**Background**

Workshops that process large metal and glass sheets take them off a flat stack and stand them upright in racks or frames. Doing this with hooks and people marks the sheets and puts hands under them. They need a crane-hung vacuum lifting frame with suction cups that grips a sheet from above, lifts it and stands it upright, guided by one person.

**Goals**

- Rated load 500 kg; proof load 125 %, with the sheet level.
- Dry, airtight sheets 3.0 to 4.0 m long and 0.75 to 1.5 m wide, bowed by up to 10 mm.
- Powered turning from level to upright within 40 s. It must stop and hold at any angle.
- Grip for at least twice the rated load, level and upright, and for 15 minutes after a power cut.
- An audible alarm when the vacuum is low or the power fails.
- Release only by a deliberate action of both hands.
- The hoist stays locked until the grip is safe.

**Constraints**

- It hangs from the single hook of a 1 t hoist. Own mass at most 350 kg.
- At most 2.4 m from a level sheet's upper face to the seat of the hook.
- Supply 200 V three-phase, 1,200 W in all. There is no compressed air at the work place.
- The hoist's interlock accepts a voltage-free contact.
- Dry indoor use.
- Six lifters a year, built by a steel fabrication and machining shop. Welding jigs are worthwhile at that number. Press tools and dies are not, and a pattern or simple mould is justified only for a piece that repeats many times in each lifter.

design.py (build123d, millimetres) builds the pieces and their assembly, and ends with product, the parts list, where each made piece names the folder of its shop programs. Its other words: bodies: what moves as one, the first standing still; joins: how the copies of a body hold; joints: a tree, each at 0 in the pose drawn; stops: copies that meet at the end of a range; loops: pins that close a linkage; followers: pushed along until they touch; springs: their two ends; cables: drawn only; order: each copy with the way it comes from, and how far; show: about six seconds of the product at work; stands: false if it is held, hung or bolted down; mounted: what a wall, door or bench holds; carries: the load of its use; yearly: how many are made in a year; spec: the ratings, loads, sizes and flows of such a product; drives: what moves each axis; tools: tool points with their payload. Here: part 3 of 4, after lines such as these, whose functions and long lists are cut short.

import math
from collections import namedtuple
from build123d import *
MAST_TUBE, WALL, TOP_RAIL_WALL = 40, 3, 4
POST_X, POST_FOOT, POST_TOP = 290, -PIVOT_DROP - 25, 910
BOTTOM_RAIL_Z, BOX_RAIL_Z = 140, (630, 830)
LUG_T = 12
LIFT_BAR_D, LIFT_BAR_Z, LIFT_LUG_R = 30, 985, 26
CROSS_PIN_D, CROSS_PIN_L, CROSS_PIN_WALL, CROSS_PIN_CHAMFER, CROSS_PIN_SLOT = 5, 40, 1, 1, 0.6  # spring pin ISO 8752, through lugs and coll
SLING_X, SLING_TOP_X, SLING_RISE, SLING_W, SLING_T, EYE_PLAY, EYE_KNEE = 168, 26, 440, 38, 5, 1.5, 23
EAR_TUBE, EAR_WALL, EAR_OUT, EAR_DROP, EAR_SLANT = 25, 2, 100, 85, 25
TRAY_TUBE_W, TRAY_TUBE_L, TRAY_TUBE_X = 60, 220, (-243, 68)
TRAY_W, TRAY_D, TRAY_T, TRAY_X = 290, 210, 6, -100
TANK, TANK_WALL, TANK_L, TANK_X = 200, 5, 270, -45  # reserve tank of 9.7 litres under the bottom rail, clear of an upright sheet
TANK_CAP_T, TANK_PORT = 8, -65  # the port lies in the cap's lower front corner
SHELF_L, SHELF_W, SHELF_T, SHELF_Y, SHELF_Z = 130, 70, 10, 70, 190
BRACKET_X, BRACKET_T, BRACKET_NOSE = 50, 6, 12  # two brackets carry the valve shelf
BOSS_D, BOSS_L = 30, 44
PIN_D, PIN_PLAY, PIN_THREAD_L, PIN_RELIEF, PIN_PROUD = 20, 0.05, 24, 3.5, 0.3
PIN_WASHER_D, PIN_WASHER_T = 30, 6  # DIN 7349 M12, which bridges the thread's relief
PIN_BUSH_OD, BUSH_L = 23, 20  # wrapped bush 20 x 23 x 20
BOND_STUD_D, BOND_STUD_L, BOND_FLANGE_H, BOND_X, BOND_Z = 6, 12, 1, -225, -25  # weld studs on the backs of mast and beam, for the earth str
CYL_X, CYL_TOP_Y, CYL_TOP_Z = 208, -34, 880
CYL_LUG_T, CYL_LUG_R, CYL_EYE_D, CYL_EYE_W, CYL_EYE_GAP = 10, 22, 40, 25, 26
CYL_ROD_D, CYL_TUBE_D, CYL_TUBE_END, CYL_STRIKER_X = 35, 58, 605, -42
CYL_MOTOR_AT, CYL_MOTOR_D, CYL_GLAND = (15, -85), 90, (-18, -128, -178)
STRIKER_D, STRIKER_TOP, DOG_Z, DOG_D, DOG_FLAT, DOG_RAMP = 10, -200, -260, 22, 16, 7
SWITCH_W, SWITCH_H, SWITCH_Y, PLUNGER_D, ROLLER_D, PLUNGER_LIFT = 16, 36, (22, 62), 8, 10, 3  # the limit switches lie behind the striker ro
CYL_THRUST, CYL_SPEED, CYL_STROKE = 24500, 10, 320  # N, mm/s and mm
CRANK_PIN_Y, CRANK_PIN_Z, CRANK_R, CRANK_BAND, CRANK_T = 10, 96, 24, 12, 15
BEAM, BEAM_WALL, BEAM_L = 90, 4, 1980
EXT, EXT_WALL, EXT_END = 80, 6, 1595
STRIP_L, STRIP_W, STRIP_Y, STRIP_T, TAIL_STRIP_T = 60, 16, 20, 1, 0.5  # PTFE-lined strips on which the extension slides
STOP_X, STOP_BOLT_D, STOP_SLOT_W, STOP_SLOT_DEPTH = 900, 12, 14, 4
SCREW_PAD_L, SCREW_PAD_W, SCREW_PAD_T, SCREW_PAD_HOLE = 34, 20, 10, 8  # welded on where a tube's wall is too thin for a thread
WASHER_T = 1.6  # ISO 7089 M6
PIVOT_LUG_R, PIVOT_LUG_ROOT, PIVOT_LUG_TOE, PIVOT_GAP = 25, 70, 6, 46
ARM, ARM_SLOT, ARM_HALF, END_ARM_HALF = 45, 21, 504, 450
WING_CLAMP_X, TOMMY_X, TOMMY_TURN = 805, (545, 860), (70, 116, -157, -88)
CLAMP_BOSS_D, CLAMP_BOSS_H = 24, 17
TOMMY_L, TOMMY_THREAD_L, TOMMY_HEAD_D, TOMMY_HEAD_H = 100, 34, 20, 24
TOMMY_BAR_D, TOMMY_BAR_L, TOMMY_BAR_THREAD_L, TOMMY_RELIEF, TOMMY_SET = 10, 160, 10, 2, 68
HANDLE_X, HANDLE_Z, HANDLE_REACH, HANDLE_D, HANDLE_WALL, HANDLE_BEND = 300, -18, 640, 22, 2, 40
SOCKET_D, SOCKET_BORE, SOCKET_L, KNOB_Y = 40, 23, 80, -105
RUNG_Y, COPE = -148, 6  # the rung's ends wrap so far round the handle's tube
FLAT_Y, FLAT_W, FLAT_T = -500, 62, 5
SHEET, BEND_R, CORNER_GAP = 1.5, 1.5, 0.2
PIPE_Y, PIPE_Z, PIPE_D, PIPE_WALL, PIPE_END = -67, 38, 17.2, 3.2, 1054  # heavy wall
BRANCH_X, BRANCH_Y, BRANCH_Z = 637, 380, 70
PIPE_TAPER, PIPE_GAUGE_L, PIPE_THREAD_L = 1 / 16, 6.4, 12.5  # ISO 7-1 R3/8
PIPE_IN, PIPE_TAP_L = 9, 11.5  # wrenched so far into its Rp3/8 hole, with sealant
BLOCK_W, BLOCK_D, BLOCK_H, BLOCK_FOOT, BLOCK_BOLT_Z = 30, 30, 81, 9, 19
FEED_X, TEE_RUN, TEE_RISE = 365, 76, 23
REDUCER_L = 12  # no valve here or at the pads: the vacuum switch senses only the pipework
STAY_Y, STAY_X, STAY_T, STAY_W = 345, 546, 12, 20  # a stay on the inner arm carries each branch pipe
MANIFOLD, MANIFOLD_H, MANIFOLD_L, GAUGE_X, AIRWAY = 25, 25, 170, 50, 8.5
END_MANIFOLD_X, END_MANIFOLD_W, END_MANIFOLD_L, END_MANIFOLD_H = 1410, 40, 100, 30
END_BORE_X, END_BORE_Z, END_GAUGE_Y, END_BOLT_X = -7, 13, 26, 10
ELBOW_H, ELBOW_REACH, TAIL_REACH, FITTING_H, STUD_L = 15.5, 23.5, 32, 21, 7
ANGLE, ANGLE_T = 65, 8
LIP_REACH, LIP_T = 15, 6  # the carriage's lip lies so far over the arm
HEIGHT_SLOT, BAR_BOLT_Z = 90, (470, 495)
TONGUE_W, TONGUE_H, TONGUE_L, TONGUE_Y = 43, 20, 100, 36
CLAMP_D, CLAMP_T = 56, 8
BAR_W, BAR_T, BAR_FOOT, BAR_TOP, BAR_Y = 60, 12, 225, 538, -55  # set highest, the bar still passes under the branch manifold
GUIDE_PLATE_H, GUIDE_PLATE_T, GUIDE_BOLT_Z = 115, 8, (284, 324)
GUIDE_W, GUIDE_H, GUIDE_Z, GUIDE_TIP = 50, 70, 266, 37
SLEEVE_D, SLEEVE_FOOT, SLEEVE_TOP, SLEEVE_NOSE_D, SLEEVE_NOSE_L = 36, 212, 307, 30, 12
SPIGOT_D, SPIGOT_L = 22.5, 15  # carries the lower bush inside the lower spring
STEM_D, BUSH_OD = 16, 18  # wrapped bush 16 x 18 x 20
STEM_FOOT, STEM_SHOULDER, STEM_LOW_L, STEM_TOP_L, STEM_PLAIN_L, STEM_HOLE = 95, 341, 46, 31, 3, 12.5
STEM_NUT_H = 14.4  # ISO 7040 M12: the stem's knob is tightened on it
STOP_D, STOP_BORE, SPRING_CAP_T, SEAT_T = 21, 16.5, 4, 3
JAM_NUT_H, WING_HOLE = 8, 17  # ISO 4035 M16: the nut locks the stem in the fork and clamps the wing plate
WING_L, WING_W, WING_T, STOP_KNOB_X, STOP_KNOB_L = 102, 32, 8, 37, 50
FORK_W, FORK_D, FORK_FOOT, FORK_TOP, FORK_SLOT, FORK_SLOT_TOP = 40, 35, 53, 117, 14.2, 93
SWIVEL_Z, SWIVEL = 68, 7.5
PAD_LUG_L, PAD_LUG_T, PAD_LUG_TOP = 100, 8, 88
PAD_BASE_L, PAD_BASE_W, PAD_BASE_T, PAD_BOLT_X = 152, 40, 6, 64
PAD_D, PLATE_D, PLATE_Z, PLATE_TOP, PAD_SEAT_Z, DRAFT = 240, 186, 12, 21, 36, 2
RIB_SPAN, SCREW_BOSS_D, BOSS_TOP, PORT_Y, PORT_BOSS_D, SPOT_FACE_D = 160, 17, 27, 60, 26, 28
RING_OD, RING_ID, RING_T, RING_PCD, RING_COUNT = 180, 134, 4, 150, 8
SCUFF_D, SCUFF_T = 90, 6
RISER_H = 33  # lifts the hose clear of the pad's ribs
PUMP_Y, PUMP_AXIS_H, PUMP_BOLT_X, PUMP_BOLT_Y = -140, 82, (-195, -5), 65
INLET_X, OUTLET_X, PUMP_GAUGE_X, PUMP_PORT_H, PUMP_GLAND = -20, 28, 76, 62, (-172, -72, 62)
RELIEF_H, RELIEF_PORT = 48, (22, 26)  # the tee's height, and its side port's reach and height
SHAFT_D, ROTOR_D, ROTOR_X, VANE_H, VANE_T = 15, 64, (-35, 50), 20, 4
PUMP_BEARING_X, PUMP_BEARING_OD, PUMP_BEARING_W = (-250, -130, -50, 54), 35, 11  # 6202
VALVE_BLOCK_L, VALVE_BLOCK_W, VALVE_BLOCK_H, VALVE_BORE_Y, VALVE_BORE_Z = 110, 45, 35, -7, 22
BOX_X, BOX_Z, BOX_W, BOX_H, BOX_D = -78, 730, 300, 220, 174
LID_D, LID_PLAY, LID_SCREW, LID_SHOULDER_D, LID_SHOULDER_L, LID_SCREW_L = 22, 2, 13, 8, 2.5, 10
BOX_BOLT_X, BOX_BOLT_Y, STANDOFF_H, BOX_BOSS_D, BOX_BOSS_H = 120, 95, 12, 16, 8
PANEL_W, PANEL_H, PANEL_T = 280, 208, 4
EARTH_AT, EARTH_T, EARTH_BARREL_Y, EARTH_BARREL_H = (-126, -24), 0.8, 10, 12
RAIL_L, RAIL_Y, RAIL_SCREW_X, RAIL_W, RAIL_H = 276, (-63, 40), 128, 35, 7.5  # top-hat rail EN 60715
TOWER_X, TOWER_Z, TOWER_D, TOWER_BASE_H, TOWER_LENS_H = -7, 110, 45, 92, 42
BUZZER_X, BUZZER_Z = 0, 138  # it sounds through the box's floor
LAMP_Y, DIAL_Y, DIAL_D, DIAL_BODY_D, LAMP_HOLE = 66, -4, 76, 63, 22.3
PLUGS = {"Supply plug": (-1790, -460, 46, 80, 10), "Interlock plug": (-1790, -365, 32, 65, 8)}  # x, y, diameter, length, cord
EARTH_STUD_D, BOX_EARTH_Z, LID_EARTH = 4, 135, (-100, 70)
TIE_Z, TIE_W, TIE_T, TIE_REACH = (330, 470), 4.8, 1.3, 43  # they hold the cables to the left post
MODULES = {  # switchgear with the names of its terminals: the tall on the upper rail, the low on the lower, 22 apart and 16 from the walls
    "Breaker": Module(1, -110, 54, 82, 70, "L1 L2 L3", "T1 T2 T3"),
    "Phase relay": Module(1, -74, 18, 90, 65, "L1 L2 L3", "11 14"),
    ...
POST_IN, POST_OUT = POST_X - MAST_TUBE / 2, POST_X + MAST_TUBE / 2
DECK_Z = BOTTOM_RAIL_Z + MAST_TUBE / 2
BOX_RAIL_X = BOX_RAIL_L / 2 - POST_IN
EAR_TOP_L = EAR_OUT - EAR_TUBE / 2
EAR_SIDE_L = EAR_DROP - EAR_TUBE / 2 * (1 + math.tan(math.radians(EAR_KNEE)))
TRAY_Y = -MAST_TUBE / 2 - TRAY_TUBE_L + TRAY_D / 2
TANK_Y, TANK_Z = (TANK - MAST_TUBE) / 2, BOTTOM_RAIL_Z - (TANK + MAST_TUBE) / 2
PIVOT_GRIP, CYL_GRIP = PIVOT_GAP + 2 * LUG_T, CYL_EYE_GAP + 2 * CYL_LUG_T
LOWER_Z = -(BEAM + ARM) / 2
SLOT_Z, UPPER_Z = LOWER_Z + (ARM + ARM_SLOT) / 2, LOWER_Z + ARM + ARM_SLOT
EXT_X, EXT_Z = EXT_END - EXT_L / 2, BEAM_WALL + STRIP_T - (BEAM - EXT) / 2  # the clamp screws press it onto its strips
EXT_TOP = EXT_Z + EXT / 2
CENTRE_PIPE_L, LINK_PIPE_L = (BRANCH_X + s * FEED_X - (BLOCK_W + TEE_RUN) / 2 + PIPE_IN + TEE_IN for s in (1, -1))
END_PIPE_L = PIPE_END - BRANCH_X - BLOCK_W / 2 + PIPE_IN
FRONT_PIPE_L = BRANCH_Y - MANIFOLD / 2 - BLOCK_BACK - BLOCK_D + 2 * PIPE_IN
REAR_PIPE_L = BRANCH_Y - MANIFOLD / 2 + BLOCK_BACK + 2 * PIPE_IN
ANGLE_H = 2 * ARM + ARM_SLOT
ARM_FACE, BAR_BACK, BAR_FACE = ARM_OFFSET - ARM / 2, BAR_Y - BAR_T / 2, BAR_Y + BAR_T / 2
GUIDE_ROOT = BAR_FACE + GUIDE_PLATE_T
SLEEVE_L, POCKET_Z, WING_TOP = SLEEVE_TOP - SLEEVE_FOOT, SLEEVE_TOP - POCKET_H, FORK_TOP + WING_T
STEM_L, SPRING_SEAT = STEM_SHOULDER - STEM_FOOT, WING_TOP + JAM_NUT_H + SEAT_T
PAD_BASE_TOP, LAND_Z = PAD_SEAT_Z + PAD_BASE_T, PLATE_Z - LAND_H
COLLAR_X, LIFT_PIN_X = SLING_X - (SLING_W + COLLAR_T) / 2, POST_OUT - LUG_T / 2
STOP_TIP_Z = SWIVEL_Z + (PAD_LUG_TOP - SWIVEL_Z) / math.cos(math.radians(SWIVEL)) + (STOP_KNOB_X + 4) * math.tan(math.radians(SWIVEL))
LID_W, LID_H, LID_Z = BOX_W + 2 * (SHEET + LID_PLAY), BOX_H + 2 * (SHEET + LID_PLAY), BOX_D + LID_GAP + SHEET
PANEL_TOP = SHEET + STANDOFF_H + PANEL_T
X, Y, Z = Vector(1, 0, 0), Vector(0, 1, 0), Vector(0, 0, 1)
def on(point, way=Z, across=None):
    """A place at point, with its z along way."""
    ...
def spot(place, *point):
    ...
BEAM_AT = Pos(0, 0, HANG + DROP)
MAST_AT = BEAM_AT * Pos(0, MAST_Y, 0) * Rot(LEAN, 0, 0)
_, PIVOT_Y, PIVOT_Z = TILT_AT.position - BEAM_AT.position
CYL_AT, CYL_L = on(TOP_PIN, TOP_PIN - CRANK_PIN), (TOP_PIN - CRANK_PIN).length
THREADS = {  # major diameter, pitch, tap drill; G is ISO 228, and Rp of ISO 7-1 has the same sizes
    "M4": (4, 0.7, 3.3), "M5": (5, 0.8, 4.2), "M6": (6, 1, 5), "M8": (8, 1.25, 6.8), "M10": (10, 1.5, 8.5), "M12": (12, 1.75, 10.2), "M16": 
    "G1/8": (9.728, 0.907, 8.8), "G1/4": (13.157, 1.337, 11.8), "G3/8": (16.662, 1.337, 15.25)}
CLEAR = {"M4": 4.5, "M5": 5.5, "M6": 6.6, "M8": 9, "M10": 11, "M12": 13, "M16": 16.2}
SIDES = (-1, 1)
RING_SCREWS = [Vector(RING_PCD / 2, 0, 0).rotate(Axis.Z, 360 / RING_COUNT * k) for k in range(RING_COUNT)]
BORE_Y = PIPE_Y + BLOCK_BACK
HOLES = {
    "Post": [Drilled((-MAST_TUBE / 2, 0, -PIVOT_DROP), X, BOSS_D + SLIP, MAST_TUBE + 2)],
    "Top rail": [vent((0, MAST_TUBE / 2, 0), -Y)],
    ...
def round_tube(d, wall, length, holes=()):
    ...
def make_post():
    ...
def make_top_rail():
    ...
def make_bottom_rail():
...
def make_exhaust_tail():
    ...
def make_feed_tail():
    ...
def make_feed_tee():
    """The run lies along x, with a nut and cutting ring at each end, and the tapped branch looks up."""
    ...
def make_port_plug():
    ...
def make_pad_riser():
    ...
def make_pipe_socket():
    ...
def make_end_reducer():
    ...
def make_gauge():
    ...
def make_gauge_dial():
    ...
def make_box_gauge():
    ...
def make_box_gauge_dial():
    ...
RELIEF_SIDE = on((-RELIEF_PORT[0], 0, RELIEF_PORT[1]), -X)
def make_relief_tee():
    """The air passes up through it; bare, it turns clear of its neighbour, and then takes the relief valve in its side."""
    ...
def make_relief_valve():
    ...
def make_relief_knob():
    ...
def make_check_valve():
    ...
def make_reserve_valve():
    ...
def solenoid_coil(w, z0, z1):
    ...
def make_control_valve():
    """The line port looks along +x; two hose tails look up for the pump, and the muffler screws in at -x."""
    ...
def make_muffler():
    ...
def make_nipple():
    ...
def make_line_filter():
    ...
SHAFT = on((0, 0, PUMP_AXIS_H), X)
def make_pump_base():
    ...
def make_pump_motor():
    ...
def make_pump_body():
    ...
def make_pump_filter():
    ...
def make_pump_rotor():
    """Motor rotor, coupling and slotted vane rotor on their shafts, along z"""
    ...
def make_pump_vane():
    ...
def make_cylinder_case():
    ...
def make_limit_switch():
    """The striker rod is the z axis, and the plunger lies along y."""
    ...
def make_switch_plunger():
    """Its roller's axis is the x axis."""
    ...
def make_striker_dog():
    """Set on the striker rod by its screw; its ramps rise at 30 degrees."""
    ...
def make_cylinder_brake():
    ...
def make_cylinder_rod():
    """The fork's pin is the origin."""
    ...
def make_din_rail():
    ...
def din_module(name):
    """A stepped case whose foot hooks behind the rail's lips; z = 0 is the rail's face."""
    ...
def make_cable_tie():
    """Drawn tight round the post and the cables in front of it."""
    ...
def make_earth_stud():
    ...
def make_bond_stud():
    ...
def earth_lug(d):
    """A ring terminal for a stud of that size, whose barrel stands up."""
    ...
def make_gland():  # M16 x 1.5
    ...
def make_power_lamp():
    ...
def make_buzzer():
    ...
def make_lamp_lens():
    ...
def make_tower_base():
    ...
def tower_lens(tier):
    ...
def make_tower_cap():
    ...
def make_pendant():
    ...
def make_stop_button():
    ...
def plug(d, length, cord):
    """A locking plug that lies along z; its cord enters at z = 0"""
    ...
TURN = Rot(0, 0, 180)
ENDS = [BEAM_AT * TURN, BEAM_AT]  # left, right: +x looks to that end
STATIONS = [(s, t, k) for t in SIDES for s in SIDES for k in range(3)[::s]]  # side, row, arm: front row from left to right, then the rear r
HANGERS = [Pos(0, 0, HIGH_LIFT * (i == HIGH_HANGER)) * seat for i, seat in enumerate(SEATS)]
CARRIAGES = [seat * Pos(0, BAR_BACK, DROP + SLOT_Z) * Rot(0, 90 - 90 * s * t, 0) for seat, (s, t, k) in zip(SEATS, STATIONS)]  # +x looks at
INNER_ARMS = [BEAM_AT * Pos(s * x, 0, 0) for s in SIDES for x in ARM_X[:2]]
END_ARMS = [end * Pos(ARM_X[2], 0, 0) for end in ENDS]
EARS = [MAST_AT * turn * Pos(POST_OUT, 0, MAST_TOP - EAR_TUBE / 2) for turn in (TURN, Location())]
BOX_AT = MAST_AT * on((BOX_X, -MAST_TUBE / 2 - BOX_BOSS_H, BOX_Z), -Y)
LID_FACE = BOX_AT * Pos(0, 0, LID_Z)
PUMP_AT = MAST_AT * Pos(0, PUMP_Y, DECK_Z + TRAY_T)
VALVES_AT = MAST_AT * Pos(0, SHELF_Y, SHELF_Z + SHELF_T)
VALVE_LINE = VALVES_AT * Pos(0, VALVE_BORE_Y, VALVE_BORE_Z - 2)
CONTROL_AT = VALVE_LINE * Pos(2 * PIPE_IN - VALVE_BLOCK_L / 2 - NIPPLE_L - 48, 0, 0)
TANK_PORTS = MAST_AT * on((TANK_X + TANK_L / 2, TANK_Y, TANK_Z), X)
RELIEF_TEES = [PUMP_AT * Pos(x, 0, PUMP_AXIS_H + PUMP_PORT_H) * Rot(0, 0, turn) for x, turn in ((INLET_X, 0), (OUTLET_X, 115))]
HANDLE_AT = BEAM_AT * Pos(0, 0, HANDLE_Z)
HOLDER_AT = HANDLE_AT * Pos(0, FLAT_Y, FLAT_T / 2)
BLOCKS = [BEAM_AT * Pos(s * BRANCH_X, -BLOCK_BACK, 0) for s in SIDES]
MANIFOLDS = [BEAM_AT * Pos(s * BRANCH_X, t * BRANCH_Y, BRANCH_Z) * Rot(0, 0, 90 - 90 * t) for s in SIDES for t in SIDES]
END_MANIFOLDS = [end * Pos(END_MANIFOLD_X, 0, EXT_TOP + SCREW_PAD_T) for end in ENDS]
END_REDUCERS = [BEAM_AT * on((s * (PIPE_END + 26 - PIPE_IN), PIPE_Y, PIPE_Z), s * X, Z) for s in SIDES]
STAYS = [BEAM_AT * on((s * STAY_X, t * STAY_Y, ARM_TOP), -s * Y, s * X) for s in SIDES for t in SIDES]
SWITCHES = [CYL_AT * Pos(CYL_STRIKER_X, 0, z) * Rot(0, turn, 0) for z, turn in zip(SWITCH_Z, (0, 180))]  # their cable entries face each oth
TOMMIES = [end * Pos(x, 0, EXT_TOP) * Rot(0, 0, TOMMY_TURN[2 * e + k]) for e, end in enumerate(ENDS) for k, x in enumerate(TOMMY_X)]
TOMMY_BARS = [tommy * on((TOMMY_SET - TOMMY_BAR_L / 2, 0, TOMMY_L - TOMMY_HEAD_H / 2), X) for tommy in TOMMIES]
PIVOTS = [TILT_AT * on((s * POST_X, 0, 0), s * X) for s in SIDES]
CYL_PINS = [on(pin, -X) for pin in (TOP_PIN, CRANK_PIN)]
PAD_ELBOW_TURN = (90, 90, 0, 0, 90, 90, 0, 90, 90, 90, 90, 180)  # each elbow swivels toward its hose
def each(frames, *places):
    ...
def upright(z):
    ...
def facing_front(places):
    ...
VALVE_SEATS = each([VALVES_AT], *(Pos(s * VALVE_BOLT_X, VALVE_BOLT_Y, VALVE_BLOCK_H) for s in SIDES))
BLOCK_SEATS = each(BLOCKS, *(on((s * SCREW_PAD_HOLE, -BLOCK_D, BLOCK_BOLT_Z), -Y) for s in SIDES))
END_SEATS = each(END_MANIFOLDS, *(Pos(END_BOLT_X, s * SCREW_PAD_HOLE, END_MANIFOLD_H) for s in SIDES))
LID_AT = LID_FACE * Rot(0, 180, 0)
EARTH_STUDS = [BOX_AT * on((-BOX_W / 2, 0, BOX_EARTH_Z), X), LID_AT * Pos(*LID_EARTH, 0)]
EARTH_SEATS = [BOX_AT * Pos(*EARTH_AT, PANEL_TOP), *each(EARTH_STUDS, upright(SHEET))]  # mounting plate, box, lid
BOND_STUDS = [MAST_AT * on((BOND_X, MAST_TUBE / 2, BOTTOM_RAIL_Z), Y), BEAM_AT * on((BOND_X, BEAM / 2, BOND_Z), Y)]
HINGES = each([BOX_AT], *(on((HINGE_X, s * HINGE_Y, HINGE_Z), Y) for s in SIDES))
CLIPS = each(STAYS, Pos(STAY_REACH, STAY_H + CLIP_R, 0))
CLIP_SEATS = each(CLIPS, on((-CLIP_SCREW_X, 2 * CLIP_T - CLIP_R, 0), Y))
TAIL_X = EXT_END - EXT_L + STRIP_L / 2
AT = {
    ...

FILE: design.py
    "Box rail": each([MAST_AT], *(Pos(BOX_RAIL_X, 0, z) for z in BOX_RAIL_Z)),
    "Box boss": each([BOX_AT], *(Pos(x, y, -BOX_BOSS_H) for x, y in BOX_BOLTS)),
    "Ear top": EARS,
    "Ear side": each(EARS, Pos(EAR_TOP_L, 0, 0) * Rot(0, 90, 0)),
    "Ear strut": each(EARS, Pos(EAR_TOP_L, 0, -EAR_SIDE_L) * Rot(0, 180 - EAR_SLANT, 0)),
    "Lifting lug": each([MAST_AT], *(on((s * (POST_OUT - LUG_T), 0, LIFT_BAR_Z), s * X, s * Y) for s in SIDES)),
    "Lifting bar": [MAST_AT * on((0, 0, LIFT_BAR_Z), X)],
    "Sling collar": each([MAST_AT], *(on((s * (SLING_X - SLING_W / 2), 0, LIFT_BAR_Z), -s * X) for s in SIDES)),
    **{name: each([MAST_AT], *(on((s * x, -CROSS_PIN_L / 2, LIFT_BAR_Z), -Y, across) for s in SIDES)) for name, x, across in (("Bar pin", LIFT_PIN_X, X), ("Collar pin", COLLAR_X, Z))},

    "Cylinder lug": each([MAST_AT], *(on((CYL_X + x, CYL_TOP_Y, CYL_TOP_Z), X) for x in (-CYL_GRIP / 2, CYL_EYE_GAP / 2))),
    "Pivot boss": each(PIVOTS, upright(-BOSS_L / 2)),
    "Tray tube": each([MAST_AT], *(Pos(x, -MAST_TUBE / 2 - TRAY_TUBE_L, BOTTOM_RAIL_Z) for x in TRAY_TUBE_X)),
    "Tray cap": each([MAST_AT], *(on((x, -MAST_TUBE / 2 - TRAY_TUBE_L, BOTTOM_RAIL_Z), -Y) for x in TRAY_TUBE_X)),
    "Pump tray": [MAST_AT * Pos(TRAY_X, TRAY_Y, DECK_Z)],
    "Tank": [MAST_AT * Pos(TANK_X, TANK_Y, TANK_Z)],
    "Tank cap": [MAST_AT * on((TANK_X - TANK_L / 2, TANK_Y, TANK_Z), -X)],
    "Tank port cap": [TANK_PORTS],
    "Shelf bracket": each([MAST_AT], *(on((s * BRACKET_X - BRACKET_T / 2, MAST_TUBE / 2, BOTTOM_RAIL_Z), X) for s in SIDES)),
    "Valve shelf": [VALVES_AT * upright(-SHELF_T)],
    "Pivot bush": each(PIVOTS, *(Rot(turn, 0, 0) * upright(BOSS_L / 2 - BUSH_L - 0.5) for turn in (0, 180))),
    "Sling leg": each([Pos(spot(MAST_AT, 0, 0, LIFT_BAR_Z))], TURN, Location()),
    "Master link": [Pos(spot(MAST_AT, 0, 0, LIFT_BAR_Z) + SLING_RISE * Z)],
    # pump set and valves
    **{name: [PUMP_AT] for name in ("Pump base", "Pump motor", "Pump body", "Pump filter")},
    "Pump bearing": each([PUMP_AT * SHAFT], *map(upright, PUMP_BEARING_X)),
    "Pump rotor": [PUMP_AT * SHAFT],
    "Pump vane": each([PUMP_AT * SHAFT], *(Rot(0, 0, 90 * k) for k in range(4))),
    "Pump bolt": each([PUMP_AT], *(on((x, s * PUMP_BOLT_Y, -TRAY_T), -Z) for x in PUMP_BOLT_X for s in SIDES)),
    "Relief tee": RELIEF_TEES,
    **{f"{kind} relief {part}": [tee * RELIEF_SIDE] for kind, tee in zip(("Vacuum", "Pressure"), RELIEF_TEES) for part in ("valve", "knob")},
    "Check valve": [RELIEF_TEES[0] * upright(RELIEF_H) * Rot(0, 0, 150)],
    "Exhaust tail": [RELIEF_TEES[1] * upright(RELIEF_H)],
    "Motor gland": [PUMP_AT * on(PUMP_GLAND, X), CYL_AT * on(CYL_GLAND, -X)],
    **{name: [PUMP_AT * Pos(PUMP_GAUGE_X, -20, PUMP_AXIS_H + 27)] for name in ("Pump gauge", "Pump gauge dial")},
    "Valve manifold": [VALVES_AT],
    "Valve manifold washer": VALVE_SEATS,
    "Valve manifold screw": each(VALVE_SEATS, upright(WASHER_T)),
    "Nipple": [VALVE_LINE * on((PIPE_IN - VALVE_BLOCK_L / 2, 0, 0), -X)],
    "Control valve": [CONTROL_AT],
    "Control coil": [CONTROL_AT * Pos(-24, 0, 0) * TURN],
    "Muffler": [CONTROL_AT * on((-48, 0, 0), -X)],
    "Line filter": [VALVE_LINE * on((VALVE_BLOCK_L / 2, 0, 0), X)],
    "Reserve valve": [VALVES_AT * Pos(0, VALVE_BORE_Y, VALVE_BLOCK_H)],
    "Reserve coil": [VALVES_AT * Pos(0, VALVE_BORE_Y, VALVE_BLOCK_H) * TURN],
    "Tank elbow": [TANK_PORTS * Pos(TANK_PORT, TANK_PORT, TANK_CAP_T) * Rot(0, 0, 90)],
    # control box
    "Box": [BOX_AT],
    "Box lid": [LID_AT],
    "Lid gasket": [LID_AT * upright(SHEET)],
    **{name: HINGES for name in ("Box hinge", "Lid hinge", "Hinge pin")},
    "Clinch nut": [BOX_AT * on((SHEET - BOX_W / 2, 0, LID_Z - LID_SCREW), X)],
    "Lid screw": [BOX_AT * on((-LID_W / 2, 0, LID_Z - LID_SCREW), -X)],
    "Standoff": each([BOX_AT], *(Pos(x, y, SHEET) for x, y in BOX_BOLTS)),
    "Mounting plate": [BOX_AT * upright(PANEL_TOP - PANEL_T)],
    "Plate screw": each([BOX_AT], *(Pos(x, y, PANEL_TOP) for x, y in BOX_BOLTS)),
    "Earth stud": EARTH_STUDS,
    "Earth lock washer": EARTH_SEATS,
    "Earth lug": each(EARTH_SEATS, upright(EARTH_T)),
    "Earth screw": each(EARTH_SEATS[:1], upright(2 * EARTH_T)),
    "Earth nut": each(EARTH_SEATS[1:], upright(2 * EARTH_T)),
    "Cable tie": each([MAST_AT], *(Pos(-POST_X, 0, z) for z in TIE_Z)),
    "DIN rail": each([BOX_AT], *(Pos(0, y, PANEL_TOP) for y in RAIL_Y)),
    "Rail screw": each([BOX_AT], *(Pos(s * RAIL_SCREW_X, y, PANEL_TOP + 1) for y in RAIL_Y for s in SIDES)),
    **{name: [BOX_AT * Pos(x, RAIL_Y[row], PANEL_TOP + RAIL_H)] for name, (row, x, *_) in MODULES.items()},
    "Gland": each([BOX_AT], *(on(point, way) for point, way in GLANDS)),
    "Gland nut": each([BOX_AT], *(on(Vector(point) - way * SHEET, -way) for point, way in GLANDS)),
    **{name: [BOX_AT * on((TOWER_X, BOX_H / 2, TOWER_Z), Y)] for name in ("Tower base", "Red lens", "Green lens", "Tower cap")},
    "Tower nut": [BOX_AT * on((TOWER_X, BOX_H / 2 - SHEET, TOWER_Z), -Y)],
    "Buzzer": [BOX_AT * on((BUZZER_X, -BOX_H / 2, BUZZER_Z), -Y)],
    "Buzzer nut": [BOX_AT * on((BUZZER_X, SHEET - BOX_H / 2, BUZZER_Z), Y)],
    **{name: [LID_FACE * Pos(0, LAMP_Y, 0)] for name in ("Power lamp", "Lamp lens")},
    "Lamp nut": [LID_FACE * on((0, LAMP_Y, -SHEET), -Z)],
    **{name: [LID_FACE * Pos(0, DIAL_Y, 0)] for name in ("Box gauge", "Box gauge dial")},
    "Gauge nut": [LID_FACE * on((0, DIAL_Y, -SHEET), -Z)],
    # tilt
    "Cylinder case": [CYL_AT],
    "Cylinder brake": [CYL_AT],
    "Cylinder rod": [CYL_AT * upright(-CYL_L)],
    "Striker dog": [CYL_AT * Pos(CYL_STRIKER_X, 0, DOG_Z)],
    "Limit switch": SWITCHES,
    "Switch plunger": [switch * Pos(0, (DOG_D + ROLLER_D) / 2 - out, 0) for switch, out in zip(SWITCHES, (0, PLUNGER_LIFT))],
    "Crank bush": [CYL_PINS[1] * upright(-CRANK_T / 2)],
    "Pivot pin": each(PIVOTS, upright(PIVOT_GRIP / 2)),
    "Pivot washer": each(PIVOTS, on((0, 0, -PIVOT_GRIP / 2 - PIN_PROUD), -Z)),
    "Pivot nut": each(PIVOTS, on((0, 0, -PIVOT_GRIP / 2 - PIN_PROUD - PIN_WASHER_T), -Z)),
    "Cylinder pin": each(CYL_PINS, upright(CYL_GRIP / 2)),
    "Cylinder washer": each(CYL_PINS, on((0, 0, -CYL_GRIP / 2 - PIN_PROUD), -Z)),
    "Cylinder nut": each(CYL_PINS, on((0, 0, -CYL_GRIP / 2 - PIN_PROUD - PIN_WASHER_T), -Z)),
    "Bond stud": BOND_STUDS,
    **{name: each(BOND_STUDS, upright(BOND_FLANGE_H + k * EARTH_T)) for k, name in enumerate(("Bond lug", "Bond washer", "Bond nut"))},
    # beam weldment and handle
    "Beam": [BEAM_AT],
    "Crank plate": [BEAM_AT * on((CYL_X - CRANK_T / 2, 0, 0), X)],
    "Pivot lug": each([BEAM_AT], *(on((s * POST_X + x, PIVOT_Y, PIVOT_Z), X) for s in SIDES for x in (-PIVOT_GRIP / 2, PIVOT_GAP / 2))),
    "Lower arm tube": each(INNER_ARMS, Pos(0, -ARM_HALF, LOWER_Z)),
    "Upper arm tube": each(INNER_ARMS, *(turn * Pos(0, BEAM / 2, UPPER_Z) for turn in (TURN, Location()))),
    "Arm cap": each(INNER_ARMS, *(on((0, t * ARM_HALF, SLOT_Z), t * Y) for t in SIDES)) + each(END_ARMS, *(on((0, t * END_ARM_HALF, SLOT_Z), t * Y) for t in SIDES)),
    "Clamp boss": each(ENDS, *(Pos(x, 0, BEAM / 2) for x in (WING_CLAMP_X, *TOMMY_X)), on((STOP_X, 0, -BEAM / 2), -Z)),
    "Screw pad": each(BLOCKS, on((0, SCREW_PAD_T, BLOCK_BOLT_Z), -Y)) + each(END_MANIFOLDS, on((END_BOLT_X, 0, -SCREW_PAD_T), Z, Y)),
    "Pipe stay": each(STAYS, upright(-STAY_T / 2)),
    "Handle socket": each([HANDLE_AT], *(on((s * HANDLE_X, -BEAM / 2, 0), -Y, s * X) for s in SIDES)),
    "Handle loop": [HANDLE_AT],
    "Handle rung": [HANDLE_AT * Pos(0, RUNG_Y, 0)],
    "Handle flat": [HOLDER_AT * upright(-FLAT_T)],
    "Pendant tray": [HOLDER_AT],
    **{name: [HOLDER_AT * upright(SHEET)] for name in ("Pendant", "Stop button")},
    "Pendant screw": each([HOLDER_AT], *(on(point, -Z) for point, _, _ in HOLDER_CUT[:2])),
    "Star knob": each([HANDLE_AT], *(on((s * (HANDLE_X + HANDLE_D / 2 + 16), KNOB_Y, 0), s * X) for s in SIDES)),
    # telescopes
    "Extension": each(ENDS, Pos(EXT_X, 0, EXT_Z)),
    "Extension cap": each(ENDS, on((EXT_END, 0, EXT_Z), X)),
    "Slide strip": each(ENDS, *(Pos(x, s * STRIP_Y, BEAM_WALL - BEAM / 2) for x in (TAIL_X, (BEAM_L - STRIP_L) / 2) for s in SIDES)),  # under the tail, and in the beam's mouth
    "Tail strip": each(ENDS, *(Pos(TAIL_X, s * STRIP_Y, EXT_TOP) for s in SIDES)),
    "Packing": each(END_ARMS, upright(-BEAM / 2)),
    "Lower end tube": each(END_ARMS, Pos(0, -END_ARM_HALF, LOWER_Z)),
    "Upper end tube": each(END_ARMS, *(turn * Pos(0, EXT / 2, UPPER_Z) for turn in (TURN, Location()))),
    "Stop bolt": each(ENDS, on((STOP_X, 0, -BEAM / 2 - CLAMP_BOSS_H), -Z)),
    "Beam wing screw": each(ENDS, Pos(WING_CLAMP_X, 0, EXT_TOP + 30)),
    "Tommy screw": TOMMIES,
    "Tommy bar": TOMMY_BARS,
    "Ball knob": each(TOMMY_BARS, on((0, 0, 0), -Z), upright(TOMMY_BAR_L)),
    # pipework
    "Pipe block": BLOCKS,
    "Block washer": BLOCK_SEATS,
    "Block screw": each(BLOCK_SEATS, upright(WASHER_T)),
    "Port plug": [BLOCKS[0] * Pos(0, BORE_Y, BLOCK_FOOT + BLOCK_H)],
    "Sense fitting": [BLOCKS[1] * Pos(0, BORE_Y, BLOCK_FOOT + BLOCK_H) * TURN],
    "Feed tee": [BEAM_AT * Pos(FEED_X, PIPE_Y, PIPE_Z)],
    "Feed tail": [BEAM_AT * Pos(FEED_X, PIPE_Y, PIPE_Z + TEE_RISE)],
    **{name: [BEAM_AT * on((s * (BRANCH_X - BLOCK_W / 2 + PIPE_IN), PIPE_Y, PIPE_Z), -s * X)] for name, s in zip(("Centre pipe", "Link pipe"), SIDES)},
    "End pipe": each([BEAM_AT], *(on((s * (PIPE_END - END_PIPE_L), PIPE_Y, PIPE_Z), s * X) for s in SIDES)),
    "Pipe socket": each([BEAM_AT], *(on((s * (PIPE_END - PIPE_IN), PIPE_Y, PIPE_Z), s * X) for s in SIDES)),
    "End reducer": END_REDUCERS,
    "Coil union": each(END_REDUCERS, upright(REDUCER_L)),
    "Front branch pipe": each(BLOCKS, on((0, PIPE_IN - BLOCK_D, BRANCH_Z), -Y)),
    "Rear branch pipe": each(BLOCKS, on((0, -PIPE_IN, BRANCH_Z), Y)),
    **{name: CLIPS for name in ("Clip band", "Clip liner")},
    "Clip washer": CLIP_SEATS,
    "Clip screw": each(CLIP_SEATS, upright(WASHER_T)),
    "Branch manifold": MANIFOLDS,
    "Branch elbow": each(MANIFOLDS, *(on((s * MANIFOLD_L / 2, 0, 0), s * X) for s in SIDES)),
    "End manifold": END_MANIFOLDS,
    "End manifold washer": END_SEATS,
    "End manifold screw": each(END_SEATS, upright(WASHER_T)),
    "End fitting": each(END_MANIFOLDS, *(on((END_BORE_X, s * END_MANIFOLD_L / 2, END_BORE_Z), s * Y) for s in SIDES)),
    "Coil elbow": each(END_MANIFOLDS, on((-END_MANIFOLD_W / 2, 0, END_BORE_Z), -X, Z)),
    **{name: facing_front(each(MANIFOLDS, *(Pos(s * GAUGE_X, 0, MANIFOLD_H / 2) for s in SIDES))) for name in ("Branch gauge", "Branch gauge dial")},
    **{name: facing_front(each(END_MANIFOLDS, *(Pos(END_BORE_X, s * END_GAUGE_Y, END_MANIFOLD_H) for s in SIDES))) for name in ("End gauge", "End gauge dial")},
    # carriages
    "Carriage angle": each(CARRIAGES, Pos(ARM_FACE, 0, 0) * TURN),
    "Tongue": each(CARRIAGES, Pos(ARM_FACE, -TONGUE_Y, 0)),
    "Carriage lip": [carriage * Pos(ARM_FACE + (LIP_REACH - ANGLE_T) / 2, -ANGLE / 2, (s * t * (ANGLE_H + LIP_T) - LIP_T) / 2) for carriage, (s, t, k) in zip(CARRIAGES, STATIONS)],
    "Clamp plate": each(CARRIAGES, on((ARM_FACE + ARM, -TONGUE_Y, 0), X)),
    "Clamp bolt": each(CARRIAGES, on((ARM_FACE + ARM + CLAMP_T, -TONGUE_Y, 0), X, Z)),
    # hangers
    "Hanger bar": each(HANGERS, Pos(0, BAR_Y, 0)),
    "Height bolt": each(HANGERS, *(on((0, BAR_BACK - ANGLE_T, z), -Y) for z in BAR_BOLT_Z)),
    "Guide bolt": each(HANGERS, *(on((0, BAR_BACK, z), -Y) for z in GUIDE_BOLT_Z)),
    "Guide plate": each(HANGERS, on((0, GUIDE_ROOT, BAR_FOOT), -Y)),
    "Guide tube": each(HANGERS, upright(GUIDE_Z)),
    "Guide sleeve": each(HANGERS, upright(SLEEVE_FOOT)),
    "Guide bush": each(HANGERS, on((0, 0, SLEEVE_FOOT - SPIGOT_L + BUSH_L + 0.5), -Z), upright(POCKET_Z - BUSH_L - 0.5)),
    "Stem": each(HANGERS, upright(STEM_FOOT)),
    "Jam nut": each(HANGERS, upright(WING_TOP)),
    "Stop tube": each(HANGERS, upright(SPRING_SEAT)),
    "Lower spring": each(HANGERS, upright(SPRING_SEAT)),
    "Upper spring": each(HANGERS, upright(POCKET_Z)),
    "Spring cap": each(HANGERS, upright(STEM_SHOULDER)),
    "Stem nut": each(HANGERS, upright(STEM_SHOULDER + SPRING_CAP_T)),
    "Stem knob": each(HANGERS, upright(STEM_SHOULDER + SPRING_CAP_T + STEM_NUT_H)),
    "Wing plate": each(HANGERS, upright(FORK_TOP)),
    "Stop knob": each(HANGERS, *(Pos(s * STOP_KNOB_X, 0, STOP_TIP_Z + STOP_KNOB_L) for s in SIDES)),
    "Lock nut": each(HANGERS, *(Pos(s * STOP_KNOB_X, 0, WING_TOP) for s in SIDES)),
    "Fork": each(HANGERS, TURN),
    "Swivel screw": each(HANGERS, on((0, FORK_SLOT / 2, SWIVEL_Z), -Y)),
    **{name: each(HANGERS, on((0, 0, SWIVEL_Z), Y)) for name in ("Swivel ball", "Swivel ring")},
    # pads
    "Pad lug": each(HANGERS, on((0, PAD_LUG_T / 2, SWIVEL_Z), -Y)),
    "Pad base": each(HANGERS, upright(PAD_SEAT_Z)),
    "Pad bolt": each(HANGERS, *(Pos(s * PAD_BOLT_X, 0, PAD_BASE_TOP) for s in SIDES)),
    "Pad plate": HANGERS,
    "Pad seal": HANGERS,
    "Clamp ring": each(HANGERS, upright(LAND_Z - RING_T)),
    "Ring screw": each(HANGERS, *(on(p + (LAND_Z - RING_T) * Z, -Z) for p in RING_SCREWS)),
    "Scuff pad": each(HANGERS, upright(LAND_Z - SCUFF_T)),
    "Pad riser": each(HANGERS, Pos(0, PORT_Y, BOSS_TOP)),
    "Pad elbow": [hanger * Pos(0, PORT_Y, BOSS_TOP + RISER_H) * Rot(0, 0, turn) for hanger, turn in zip(HANGERS, PAD_ELBOW_TURN)],
    # the trailing cables' ends, on the floor
    **{name: [on((x, y, d / 2), -X)] for name, (x, y, d, _, _) in PLUGS.items()},
}


def copies_of(name, shape):
    return [place * shape for place in AT[name]]


if __name__ == "__main__":
    bush, washer, lock_nut = round_tube(BUSH_OD, 1, BUSH_L), round_tube(PIN_WASHER_D, (PIN_WASHER_D - CLEAR["M12"]) / 2, PIN_WASHER_T), nut(12, 18, 10.8, 3.6)
    flange_bolt, small_screw = hex_bolt(8, 20, 13, 8.1, 18), socket_screw(4, 6, 7, 4, 3)
    gauge, dial, elbow, cable_gland = make_gauge(), make_gauge_dial(), make_elbow(8), make_gland()
    cross_pin, small_washer, block_screw = make_cross_pin(), round_tube(12, 2.8, WASHER_T), socket_screw(6, 40, 10, 6, 5)
    assembly = Compound(children=[
        *copies_of("Post", make_post()),  # Post
        *copies_of("Top rail", make_top_rail()),  # Top rail
        *copies_of("Bottom rail", make_bottom_rail()),  # Bottom rail
        *copies_of("Mid post", make_mid_post()),  # Mid post
        *copies_of("Box rail", make_box_rail()),  # Box rail
        *copies_of("Box boss", make_box_boss()),  # Box boss
        *copies_of("Ear top", make_ear_top()),  # Ear top
        *copies_of("Ear side", make_ear_side()),  # Ear side
        *copies_of("Ear strut", make_ear_strut()),  # Ear strut
        *copies_of("Lifting lug", make_lifting_lug()),  # Lifting lug
        *copies_of("Lifting bar", make_lifting_bar()),  # Lifting bar
        *copies_of("Sling collar", make_sling_collar()),  # Sling collar
        *copies_of("Bar pin", cross_pin),  # Bar pin
        *copies_of("Collar pin", cross_pin),  # Collar pin
        *copies_of("Cylinder lug", make_cylinder_lug()),  # Cylinder lug
        *copies_of("Pivot boss", make_pivot_boss()),  # Pivot boss
        *copies_of("Tray tube", make_tray_tube()),  # Tray tube
        *copies_of("Tray cap", make_tray_cap()),  # Tray cap
        *copies_of("Pump tray", make_pump_tray()),  # Pump tray
        *copies_of("Tank", make_tank()),  # Tank
        *copies_of("Tank cap", make_tank_cap()),  # Tank cap
        *copies_of("Tank port cap", make_tank_port_cap()),  # Tank port cap
        *copies_of("Shelf bracket", make_shelf_bracket()),  # Shelf bracket
        *copies_of("Valve shelf", make_valve_shelf()),  # Valve shelf
        *copies_of("Pivot bush", round_tube(PIN_BUSH_OD, (PIN_BUSH_OD - PIN_D) / 2, BUSH_L)),  # Pivot bush
        *copies_of("Sling leg", make_sling_leg()),  # Sling leg
        *copies_of("Master link", make_master_link()),  # Master link
        *copies_of("Pump base", make_pump_base()),  # Pump base
        *copies_of("Pump motor", make_pump_motor()),  # Pump motor
        *copies_of("Pump body", make_pump_body()),  # Pump body
        *copies_of("Pump filter", make_pump_filter()),  # Pump filter
        *copies_of("Pump bearing", round_tube(PUMP_BEARING_OD, (PUMP_BEARING_OD - SHAFT_D) / 2, PUMP_BEARING_W)),  # Pump bearing
        *copies_of("Pump rotor", make_pump_rotor()),  # Pump rotor
        *copies_of("Pump vane", make_pump_vane()),  # Pump vane
        *copies_of("Pump bolt", flange_bolt),  # Pump bolt
        *copies_of("Motor gland", cable_gland),  # Motor gland
        *copies_of("Relief tee", make_relief_tee()),  # Relief tee
        *copies_of("Vacuum relief valve", make_relief_valve()),  # Vacuum relief valve
        *copies_of("Vacuum relief knob", make_relief_knob()),  # Vacuum relief knob
        *copies_of("Pressure relief valve", make_relief_valve()),  # Pressure relief valve
        *copies_of("Pressure relief knob", make_relief_knob()),  # Pressure relief knob
        *copies_of("Check valve", make_check_valve()),  # Check valve
        *copies_of("Exhaust tail", make_exhaust_tail()),  # Exhaust tail
        *copies_of("Pump gauge", gauge),  # Pump gauge
        *copies_of("Pump gauge dial", dial),  # Pump gauge dial
        *copies_of("Valve manifold", make_valve_manifold()),  # Valve manifold
        *copies_of("Valve manifold washer", small_washer),  # Valve manifold washer
        *copies_of("Valve manifold screw", socket_screw(6, 45, 10, 6, 5)),  # Valve manifold screw
        *copies_of("Nipple", make_nipple()),  # Nipple
        *copies_of("Control valve", make_control_valve()),  # Control valve
        *copies_of("Control coil", solenoid_coil(38, 18, 70)),  # Control coil
        *copies_of("Muffler", make_muffler()),  # Muffler
        *copies_of("Line filter", make_line_filter()),  # Line filter
        *copies_of("Reserve valve", make_reserve_valve()),  # Reserve valve
        *copies_of("Reserve coil", solenoid_coil(26, 27, 56)),  # Reserve coil
        *copies_of("Tank elbow", elbow),  # Tank elbow
        *copies_of("Box", make_box()),  # Box
        *copies_of("Box lid", make_box_lid()),  # Box lid
        *copies_of("Lid gasket", make_lid_gasket()),  # Lid gasket
        *copies_of("Box hinge", make_box_hinge()),  # Box hinge
        *copies_of("Lid hinge", make_lid_hinge()),  # Lid hinge
        *copies_of("Hinge pin", make_hinge_pin()),  # Hinge pin
        *copies_of("Clinch nut", make_clinch_nut()),  # Clinch nut
        *copies_of("Lid screw", make_lid_screw()),  # Lid screw
        *copies_of("Standoff", make_standoff()),  # Standoff
        *copies_of("Mounting plate", make_mounting_plate()),  # Mounting plate
        *copies_of("Plate screw", socket_screw(6, 10, 10, 6, 5)),  # Plate screw
        *copies_of("Earth lock washer", round_tube(8, 1.85, EARTH_T)),  # Earth lock washer
        *copies_of("Earth lug", earth_lug(EARTH_STUD_D)),  # Earth lug
        *copies_of("Earth screw", small_screw),  # Earth screw
        *copies_of("Earth stud", make_earth_stud()),  # Earth stud
        *copies_of("Earth nut", nut(4, 7, 3.2)),  # Earth nut
        *copies_of("Cable tie", make_cable_tie()),  # Cable tie
        *copies_of("DIN rail", make_din_rail()),  # DIN rail
        *copies_of("Rail screw", small_screw),  # Rail screw
        *copies_of("Earth block", din_module("Earth block")),  # Earth block
        *copies_of("Breaker", din_module("Breaker")),  # Breaker
        *copies_of("Phase relay", din_module("Phase relay")),  # Phase relay
        *copies_of("Pump starter", din_module("Pump starter")),  # Pump starter

        *copies_of("Reversing starter", din_module("Reversing starter")),  # Reversing starter
        *copies_of("Release relay", din_module("Release relay")),  # Release relay
        *copies_of("Fuse holder", din_module("Fuse holder")),  # Fuse holder
        *copies_of("Terminal row", din_module("Terminal row")),  # Terminal row
        *copies_of("Power supply", din_module("Power supply")),  # Power supply
        *copies_of("Alarm battery", din_module("Alarm battery")),  # Alarm battery
        *copies_of("Vacuum switch", din_module("Vacuum switch")),  # Vacuum switch
        *copies_of("Gland", cable_gland),  # Gland
        *copies_of("Gland nut", nut(16, 22, 5)),  # Gland nut
        *copies_of("Tower base", make_tower_base()),  # Tower base
        *copies_of("Red lens", tower_lens(0)),  # Red lens
        *copies_of("Green lens", tower_lens(1)),  # Green lens
        *copies_of("Tower cap", make_tower_cap()),  # Tower cap
        *copies_of("Tower nut", nut(22, 27, 5)),  # Tower nut
        *copies_of("Buzzer", make_buzzer()),  # Buzzer
        *copies_of("Buzzer nut", nut(22, 27, 5)),  # Buzzer nut
        *copies_of("Power lamp", make_power_lamp()),  # Power lamp
        *copies_of("Lamp lens", make_lamp_lens()),  # Lamp lens
        *copies_of("Lamp nut", nut(22, 27, 5)),  # Lamp nut
        *copies_of("Box gauge", make_box_gauge()),  # Box gauge
        *copies_of("Box gauge dial", make_box_gauge_dial()),  # Box gauge dial
        *copies_of("Gauge nut", round_tube(DIAL_D, (DIAL_D - DIAL_BODY_D) / 2, 6)),  # Gauge nut
        *copies_of("Cylinder case", make_cylinder_case()),  # Cylinder case
        *copies_of("Cylinder brake", make_cylinder_brake()),  # Cylinder brake
        *copies_of("Cylinder rod", make_cylinder_rod()),  # Cylinder rod
        *copies_of("Striker dog", make_striker_dog()),  # Striker dog
        *copies_of("Limit switch", make_limit_switch()),  # Limit switch
        *copies_of("Switch plunger", make_switch_plunger()),  # Switch plunger
        *copies_of("Crank bush", round_tube(PIN_BUSH_OD, (PIN_BUSH_OD - PIN_D) / 2, CRANK_T)),  # Crank bush
        *copies_of("Pivot pin", make_pivot_pin()),  # Pivot pin
        *copies_of("Pivot washer", washer),  # Pivot washer
        *copies_of("Pivot nut", lock_nut),  # Pivot nut
        *copies_of("Cylinder pin", make_cylinder_pin()),  # Cylinder pin
        *copies_of("Cylinder washer", washer),  # Cylinder washer
        *copies_of("Cylinder nut", lock_nut),  # Cylinder nut
        *copies_of("Bond stud", make_bond_stud()),  # Bond stud
        *copies_of("Bond lug", earth_lug(BOND_STUD_D)),  # Bond lug
        *copies_of("Bond washer", round_tube(11, 2.3, EARTH_T)),  # Bond washer
        *copies_of("Bond nut", nut(6, 10, 5.2)),  # Bond nut
        *copies_of("Beam", make_beam()),  # Beam
        *copies_of("Crank plate", make_crank_plate()),  # Crank plate
        *copies_of("Pivot lug", make_pivot_lug()),  # Pivot lug
        *copies_of("Lower arm tube", make_lower_arm_tube()),  # Lower arm tube
        *copies_of("Upper arm tube", make_upper_arm_tube()),  # Upper arm tube
        *copies_of("Arm cap", make_arm_cap()),  # Arm cap
        *copies_of("Clamp boss", make_clamp_boss()),  # Clamp boss
        *copies_of("Screw pad", make_screw_pad()),  # Screw pad
        *copies_of("Pipe stay", make_pipe_stay()),  # Pipe stay
        *copies_of("Handle socket", make_handle_socket()),  # Handle socket
        *copies_of("Handle loop", make_handle_loop()),  # Handle loop
        *copies_of("Handle rung", make_handle_rung()),  # Handle rung
        *copies_of("Handle flat", make_handle_flat()),  # Handle flat
        *copies_of("Pendant tray", make_pendant_tray()),  # Pendant tray
        *copies_of("Pendant", make_pendant()),  # Pendant
        *copies_of("Stop button", make_stop_button()),  # Stop button
        *copies_of("Pendant screw", socket_screw(4, 10, 7, 4, 3)),  # Pendant screw
        *copies_of("Star knob", make_star_knob()),  # Star knob
        *copies_of("Extension", make_extension()),  # Extension
        *copies_of("Extension cap", make_extension_cap()),  # Extension cap
        *copies_of("Slide strip", slide_strip(STRIP_T)),  # Slide strip
        *copies_of("Tail strip", slide_strip(TAIL_STRIP_T)),  # Tail strip
        *copies_of("Packing", make_packing()),  # Packing
        *copies_of("Lower end tube", make_lower_end_tube()),  # Lower end tube
        *copies_of("Upper end tube", make_upper_end_tube()),  # Upper end tube
        *copies_of("Stop bolt", hex_bolt(STOP_BOLT_D, 25, 16, 11.5, 26.6)),  # Stop bolt
        *copies_of("Beam wing screw", wing_screw(12, 30, 65, 33)),  # Beam wing screw
        *copies_of("Tommy screw", make_tommy_screw()),  # Tommy screw
        *copies_of("Tommy bar", make_tommy_bar()),  # Tommy bar
        *copies_of("Ball knob", make_ball_knob()),  # Ball knob
        *copies_of("Pipe block", make_pipe_block()),  # Pipe block
        *copies_of("Block washer", small_washer),  # Block washer
        *copies_of("Block screw", block_screw),  # Block screw
        *copies_of("Port plug", make_port_plug()),  # Port plug
        *copies_of("Sense fitting", make_elbow(6)),  # Sense fitting
        *copies_of("Feed tee", make_feed_tee()),  # Feed tee
        *copies_of("Feed tail", make_feed_tail()),  # Feed tail
        *copies_of("Centre pipe", make_centre_pipe()),  # Centre pipe
        *copies_of("Link pipe", make_link_pipe()),  # Link pipe
        *copies_of("End pipe", make_end_pipe()),  # End pipe
        *copies_of("Pipe socket", make_pipe_socket()),  # Pipe socket
        *copies_of("End reducer", make_end_reducer()),  # End reducer
        *copies_of("Coil union", elbow),  # Coil union
        *copies_of("Front branch pipe", make_front_branch_pipe()),  # Front branch pipe
        *copies_of("Rear branch pipe", make_rear_branch_pipe()),  # Rear branch pipe
        *copies_of("Clip band", make_clip_band()),  # Clip band
        *copies_of("Clip liner", make_clip_liner()),  # Clip liner
        *copies_of("Clip washer", small_washer),  # Clip washer
        *copies_of("Clip screw", socket_screw(6, 12, 10, 6, 5)),  # Clip screw
        *copies_of("Branch manifold", make_branch_manifold()),  # Branch manifold
        *copies_of("Branch elbow", elbow),  # Branch elbow
        *copies_of("End manifold", make_end_manifold()),  # End manifold
        *copies_of("End manifold washer", small_washer),  # End manifold washer
        *copies_of("End manifold screw", block_screw),  # End manifold screw
        *copies_of("End fitting", make_straight_fitting()),  # End fitting
        *copies_of("Coil elbow", elbow),  # Coil elbow
        *copies_of("Branch gauge", gauge),  # Branch gauge
        *copies_of("Branch gauge dial", dial),  # Branch gauge dial
        *copies_of("End gauge", gauge),  # End gauge
        *copies_of("End gauge dial", dial),  # End gauge dial
        *copies_of("Carriage angle", make_carriage_angle()),  # Carriage angle
        *copies_of("Tongue", make_tongue()),  # Tongue
        *copies_of("Carriage lip", make_carriage_lip()),  # Carriage lip
        *copies_of("Clamp plate", make_clamp_plate()),  # Clamp plate
        *copies_of("Clamp bolt", hex_bolt(10, 30, 15, 9.2, 21.8)),  # Clamp bolt
        *copies_of("Hanger bar", make_hanger_bar()),  # Hanger bar
        *copies_of("Height bolt", flange_bolt),  # Height bolt
        *copies_of("Guide bolt", flange_bolt),  # Guide bolt
        *copies_of("Guide plate", make_guide_plate()),  # Guide plate
        *copies_of("Guide tube", make_guide_tube()),  # Guide tube
        *copies_of("Guide sleeve", make_guide_sleeve()),  # Guide sleeve
        *copies_of("Guide bush", bush),  # Guide bush
        *copies_of("Stem", make_stem()),  # Stem
        *copies_of("Jam nut", nut(16, 24, JAM_NUT_H)),  # Jam nut
        *copies_of("Stop tube", make_stop_tube()),  # Stop tube
        *copies_of("Lower spring", make_lower_spring()),  # Lower spring
        *copies_of("Upper spring", make_upper_spring()),  # Upper spring
        *copies_of("Spring cap", make_spring_cap()),  # Spring cap
        *copies_of("Stem nut", lock_nut),  # Stem nut
        *copies_of("Stem knob", make_stem_knob()),  # Stem knob
        *copies_of("Wing plate", make_wing_plate()),  # Wing plate
        *copies_of("Stop knob", knob_screw(8, STOP_KNOB_L, 26, 10, 14, 5)),  # Stop knob
        *copies_of("Lock nut", nut(8, 13, 6.8)),  # Lock nut
        *copies_of("Fork", make_fork()),  # Fork
        *copies_of("Swivel screw", make_swivel_screw()),  # Swivel screw
        *copies_of("Swivel ball", make_swivel_ball()),  # Swivel ball
        *copies_of("Swivel ring", make_swivel_ring()),  # Swivel ring
        *copies_of("Pad lug", make_pad_lug()),  # Pad lug
        *copies_of("Pad base", make_pad_base()),  # Pad base
        *copies_of("Pad bolt", flange_bolt),  # Pad bolt
        *copies_of("Pad plate", make_pad_plate()),  # Pad plate
        *copies_of("Pad seal", make_pad_seal()),  # Pad seal
        *copies_of("Clamp ring", make_clamp_ring()),  # Clamp ring
        *copies_of("Ring screw", make_ring_screw()),  # Ring screw
        *copies_of("Scuff pad", make_scuff_pad()),  # Scuff pad
        *copies_of("Pad riser", make_pad_riser()),  # Pad riser
        *copies_of("Pad elbow", elbow),  # Pad elbow
        *copies_of("Supply plug", plug(*PLUGS["Supply plug"][2:])),  # Supply plug
        *copies_of("Interlock plug", plug(*PLUGS["Interlock plug"][2:])),  # Interlock plug
    ])


# ================================================================ product
def named(*pieces, part=0, of=1):
    """The copies of these pieces; with of, only those of one hanger or one end."""
    return [f"{piece}-{part * (len(AT[piece]) // of) + k + 1}" for piece in pieces for k in range(len(AT[piece]) // of)]


def place_of(copy):
    piece, _, number = copy.rpartition("-")
    return AT[piece][int(number) - 1]


def numbers(vector):
    return [round(v, 4) for v in Vector(vector)]


def thread(size, male, start, end):
    d, pitch = THREADS[size][:2] if size in THREADS else size
    start, end = (numbers(p if isinstance(p, (tuple, Vector)) else (0, 0, p)) for p in (start, end))
    return {"male": male, "d": d, "pitch": pitch, "from": start, "to": end}


def tapped_in(piece, length):
    return [thread(h.thread, False, Vector(h.at), Vector(h.at) + h.along * min(h.thread_depth, length)) for h in HOLES[piece] if h.thread]


def pipe_threads(length):
    return [thread("G3/8", True, 0, PIPE_THREAD_L - 2), thread("G3/8", True, length, length - PIPE_THREAD_L + 2)]


def gland_hole(point, way):
    return thread((16, 1.5), False, Vector(point), Vector(point) + 11 * way)


def bought(name, material, finish, grams, *threads):
    return {"bought": name, "material": material, "finish": finish, "grams": grams, **({"threads": list(threads)} if threads else {})}


def male(size):
    return thread(size, True, 0, -STUD_L)


S235, S355, TOUGH, TURNING, ALLOY = "mild steel S235", "structural steel S355", "alloy steel 42CrMo4", "free-cutting steel 11SMnPb30", "aluminium 6061-T6"
ORANGE, ZINC, BOX_GREY, OLIVE, CYL_GREY, BLACK = "#f09410 paint", "zinc steel", "#b4b5a4 paint", "#8c8d68 paint", "#7d897f paint", "black plastic"
MADE = {
    (S235, ORANGE): (
        "Mid post", "Box rail", "Box boss", "Ear top", "Ear side", "Ear strut", "Lifting lug", "Cylinder lug", "Pivot boss", "Tray tube", "Tray cap",
        "Pump tray", "Tank", "Tank cap", "Tank port cap", "Shelf bracket", "Valve shelf", "Crank plate", "Pivot lug", "Arm cap", "Clamp boss", "Handle socket", "Screw pad",
        "Pipe stay", "Handle rung", "Handle flat", "Extension cap", "Packing"),
    (S355, ORANGE): ("Post", "Top rail", "Bottom rail", "Beam", "Extension", "Lower arm tube", "Upper arm tube", "Lower end tube", "Upper end tube", "Handle loop"),
    (TOUGH, "#6b6156 oiled steel"): ("Lifting bar",),  # 42CrMo4 is bought quenched and tempered
    (S235, "#6b6156 oiled steel"): ("Sling collar",),
    ("steel DC01", ORANGE): ("Pendant tray",),
    ("steel DC01", BOX_GREY): ("Box", "Box lid"),
    (S355, ZINC): ("Centre pipe", "Link pipe", "End pipe", "Front branch pipe", "Rear branch pipe", "Carriage angle", "Hanger bar"),
    (S235, ZINC): ("Mounting plate", "Tongue", "Carriage lip", "Clamp plate", "Guide plate", "Guide tube", "Guide sleeve", "Wing plate", "Fork", "Pad lug", "Pad base"),
    (TOUGH, ZINC): ("Pivot pin", "Cylinder pin", "Tommy screw", "Tommy bar"),
    ("steel C45", "chrome"): ("Stem",),
    (TURNING, ZINC): ("Spring cap", "Stop tube"),
    (ALLOY, "aluminium"): ("Valve manifold", "Pipe block", "Branch manifold", "End manifold", "Clamp ring"),
    ("aluminium A356", "aluminium"): ("Pad plate",),
    ("spring steel", "blackened steel"): ("Lower spring", "Upper spring"),
    ("rubber NBR", "black rubber"): ("Pad seal", "Scuff pad"),
}
PLANNED_THREADS = {
    "Stem": [thread("M16", True, 0, STEM_LOW_L - STEM_PLAIN_L), thread("M12", True, STEM_L + STEM_TOP_L, STEM_L + STEM_PLAIN_L)],
    "Fork": [thread("M16", False, FORK_TOP, FORK_SLOT_TOP), thread("M8", False, (0, -FORK_D / 2, SWIVEL_Z), (0, -FORK_SLOT / 2, SWIVEL_Z))],
    "Tommy screw": [thread("M12", True, 0, TOMMY_THREAD_L)], "Clamp boss": tapped_in("Clamp boss", CLAMP_BOSS_H),
    "Centre pipe": pipe_threads(CENTRE_PIPE_L)[:1], "Link pipe": pipe_threads(LINK_PIPE_L)[:1], "End pipe": pipe_threads(END_PIPE_L),
    "Front branch pipe": pipe_threads(FRONT_PIPE_L), "Rear branch pipe": pipe_threads(REAR_PIPE_L),
    "Pipe block": tapped_in("Pipe block", PIPE_TAP_L), "Branch manifold": tapped_in("Branch manifold", PIPE_TAP_L), "Wing plate": tapped_in("Wing plate", WING_T),
}
PUMP = "dry vane vacuum pump 12 m3/h, 88 kPa, with motor 200 V three-phase 0.4 kW"
CYLINDER = f"electric linear actuator (power cylinder) 200 V three-phase 0.4 kW, {CYL_THRUST} N, {CYL_SPEED} mm/s, stroke {CYL_STROKE}, with mains-released brake, slip clutch and two settable limit switches"
GAUGE = "pressure gauge 40, vacuum -1 to 0 bar, G1/8 below, long stem"
BOX_GAUGE = "panel pressure gauge 63, vacuum -1 to 0 bar, for 6 mm tube"
ELBOW = "push-in elbow G1/4, 8 mm tube, swivelling, 10 bar"
STRAIGHT = "push-in pneumatic fitting G1/4, 8 mm tube, straight, 10 bar"
TOWER = "signal tower 45 mm, LED, red and green, 24 V 2 W"
LAMP = "signal lamp 22 mm, LED, 24 V AC/DC, amber, screw terminals"
CONTROL = "solenoid valve 4/2 for vacuum, direct acting, G3/8, 24 V DC 10 W"
RESERVE = "solenoid valve 2/2 for vacuum, normally open, G1/4, 24 V DC 5 W"
PENDANT = "pendant station with four push buttons, two guarded ones for two hands, and emergency stop, 24 V"
CLIP = "P-clip 17 mm, band 15 wide, rubber-lined steel, M6"
SLING = "two-leg sling of 38 mm polyester webbing on a triangle link, 1.4 t"
SWIVEL_BEARING = "spherical plain bearing ISO 12240-1 K 10 x 22 x 14"
CROSS_PIN = bought("slotted spring pin ISO 8752 5 x 40, heavy duty, 17.54 kN", "spring steel", "oiled spring steel", 3.7)
FLANGE_BOLT = bought("hex flange bolt M8 x 20, class 8.8, zinc plated, DIN 6921, serrated against loosening", "steel, class 8.8", ZINC, 17, thread("M8", True, -2.5, -20))
BUSH = bought("wrapped composite bush 16 x 18 x 20", "mild steel strip with sintered bronze and PTFE lining", "tin-plated steel", 8)
RING_NUT = bought("fixing nut M22 x 1.5 for panel lamps", "pa6", BLACK, 2, thread((22, 1.5), False, 0, 5))
GLAND = bought("black nylon cable gland M16 x 1.5 for 5 to 10 mm", "pa6", BLACK, 7, thread((16, 1.5), True, 0, -8))
PIN_WASHER = bought("thick washer M12, DIN 7349, 13 x 30 x 6", "steel", ZINC, 27)
BOUGHT = {
    "Sling leg": bought(SLING, "fabric", "#1c86c8 fabric", 150),
    "Master link": bought(SLING, "alloy steel", ZINC, 850),
    "Pivot bush": {**BUSH, "bought": "wrapped composite bush 20 x 23 x 20", "grams": 15}, "Guide bush": BUSH, "Crank bush": {**BUSH, "bought": "wrapped composite bush 20 x 23 x 15", "grams": 11},
    "Pump base": bought(PUMP, "aluminium", OLIVE, 1200, *(thread("M8", False, (x, s * PUMP_BOLT_Y, 0), (x, s * PUMP_BOLT_Y, 17)) for x in PUMP_BOLT_X for s in SIDES)),
    "Pump motor": bought(PUMP, "steel", "#6f8f94 paint", 5500, gland_hole(PUMP_GLAND, -X)),
    "Pump body": bought(
        PUMP, "cast iron", OLIVE, 6500, thread("G1/8", False, (PUMP_GAUGE_X, -20, PUMP_AXIS_H + 27), (PUMP_GAUGE_X, -20, PUMP_AXIS_H + 18)),
        *(thread("G3/8", False, (x, 0, PUMP_AXIS_H + PUMP_PORT_H), (x, 0, PUMP_AXIS_H + PUMP_PORT_H - 10)) for x in (INLET_X, OUTLET_X))),
    "Pump filter": bought(PUMP, "pp", BLACK, 150), "Pump bearing": bought(PUMP, "bearing steel", "steel", 45),
    "Pump rotor": bought(PUMP, "steel", "steel", 4000), "Pump vane": bought(PUMP, "carbon", "dark grey", 12),
    "Pump bolt": FLANGE_BOLT, "Guide bolt": FLANGE_BOLT, "Pad bolt": FLANGE_BOLT, "Height bolt": FLANGE_BOLT,
    "Stop bolt": bought("hex flange bolt M12 x 25, class 8.8, zinc plated, DIN 6921, serrated against loosening", "steel, class 8.8", ZINC, 46, thread("M12", True, 0, -25)),
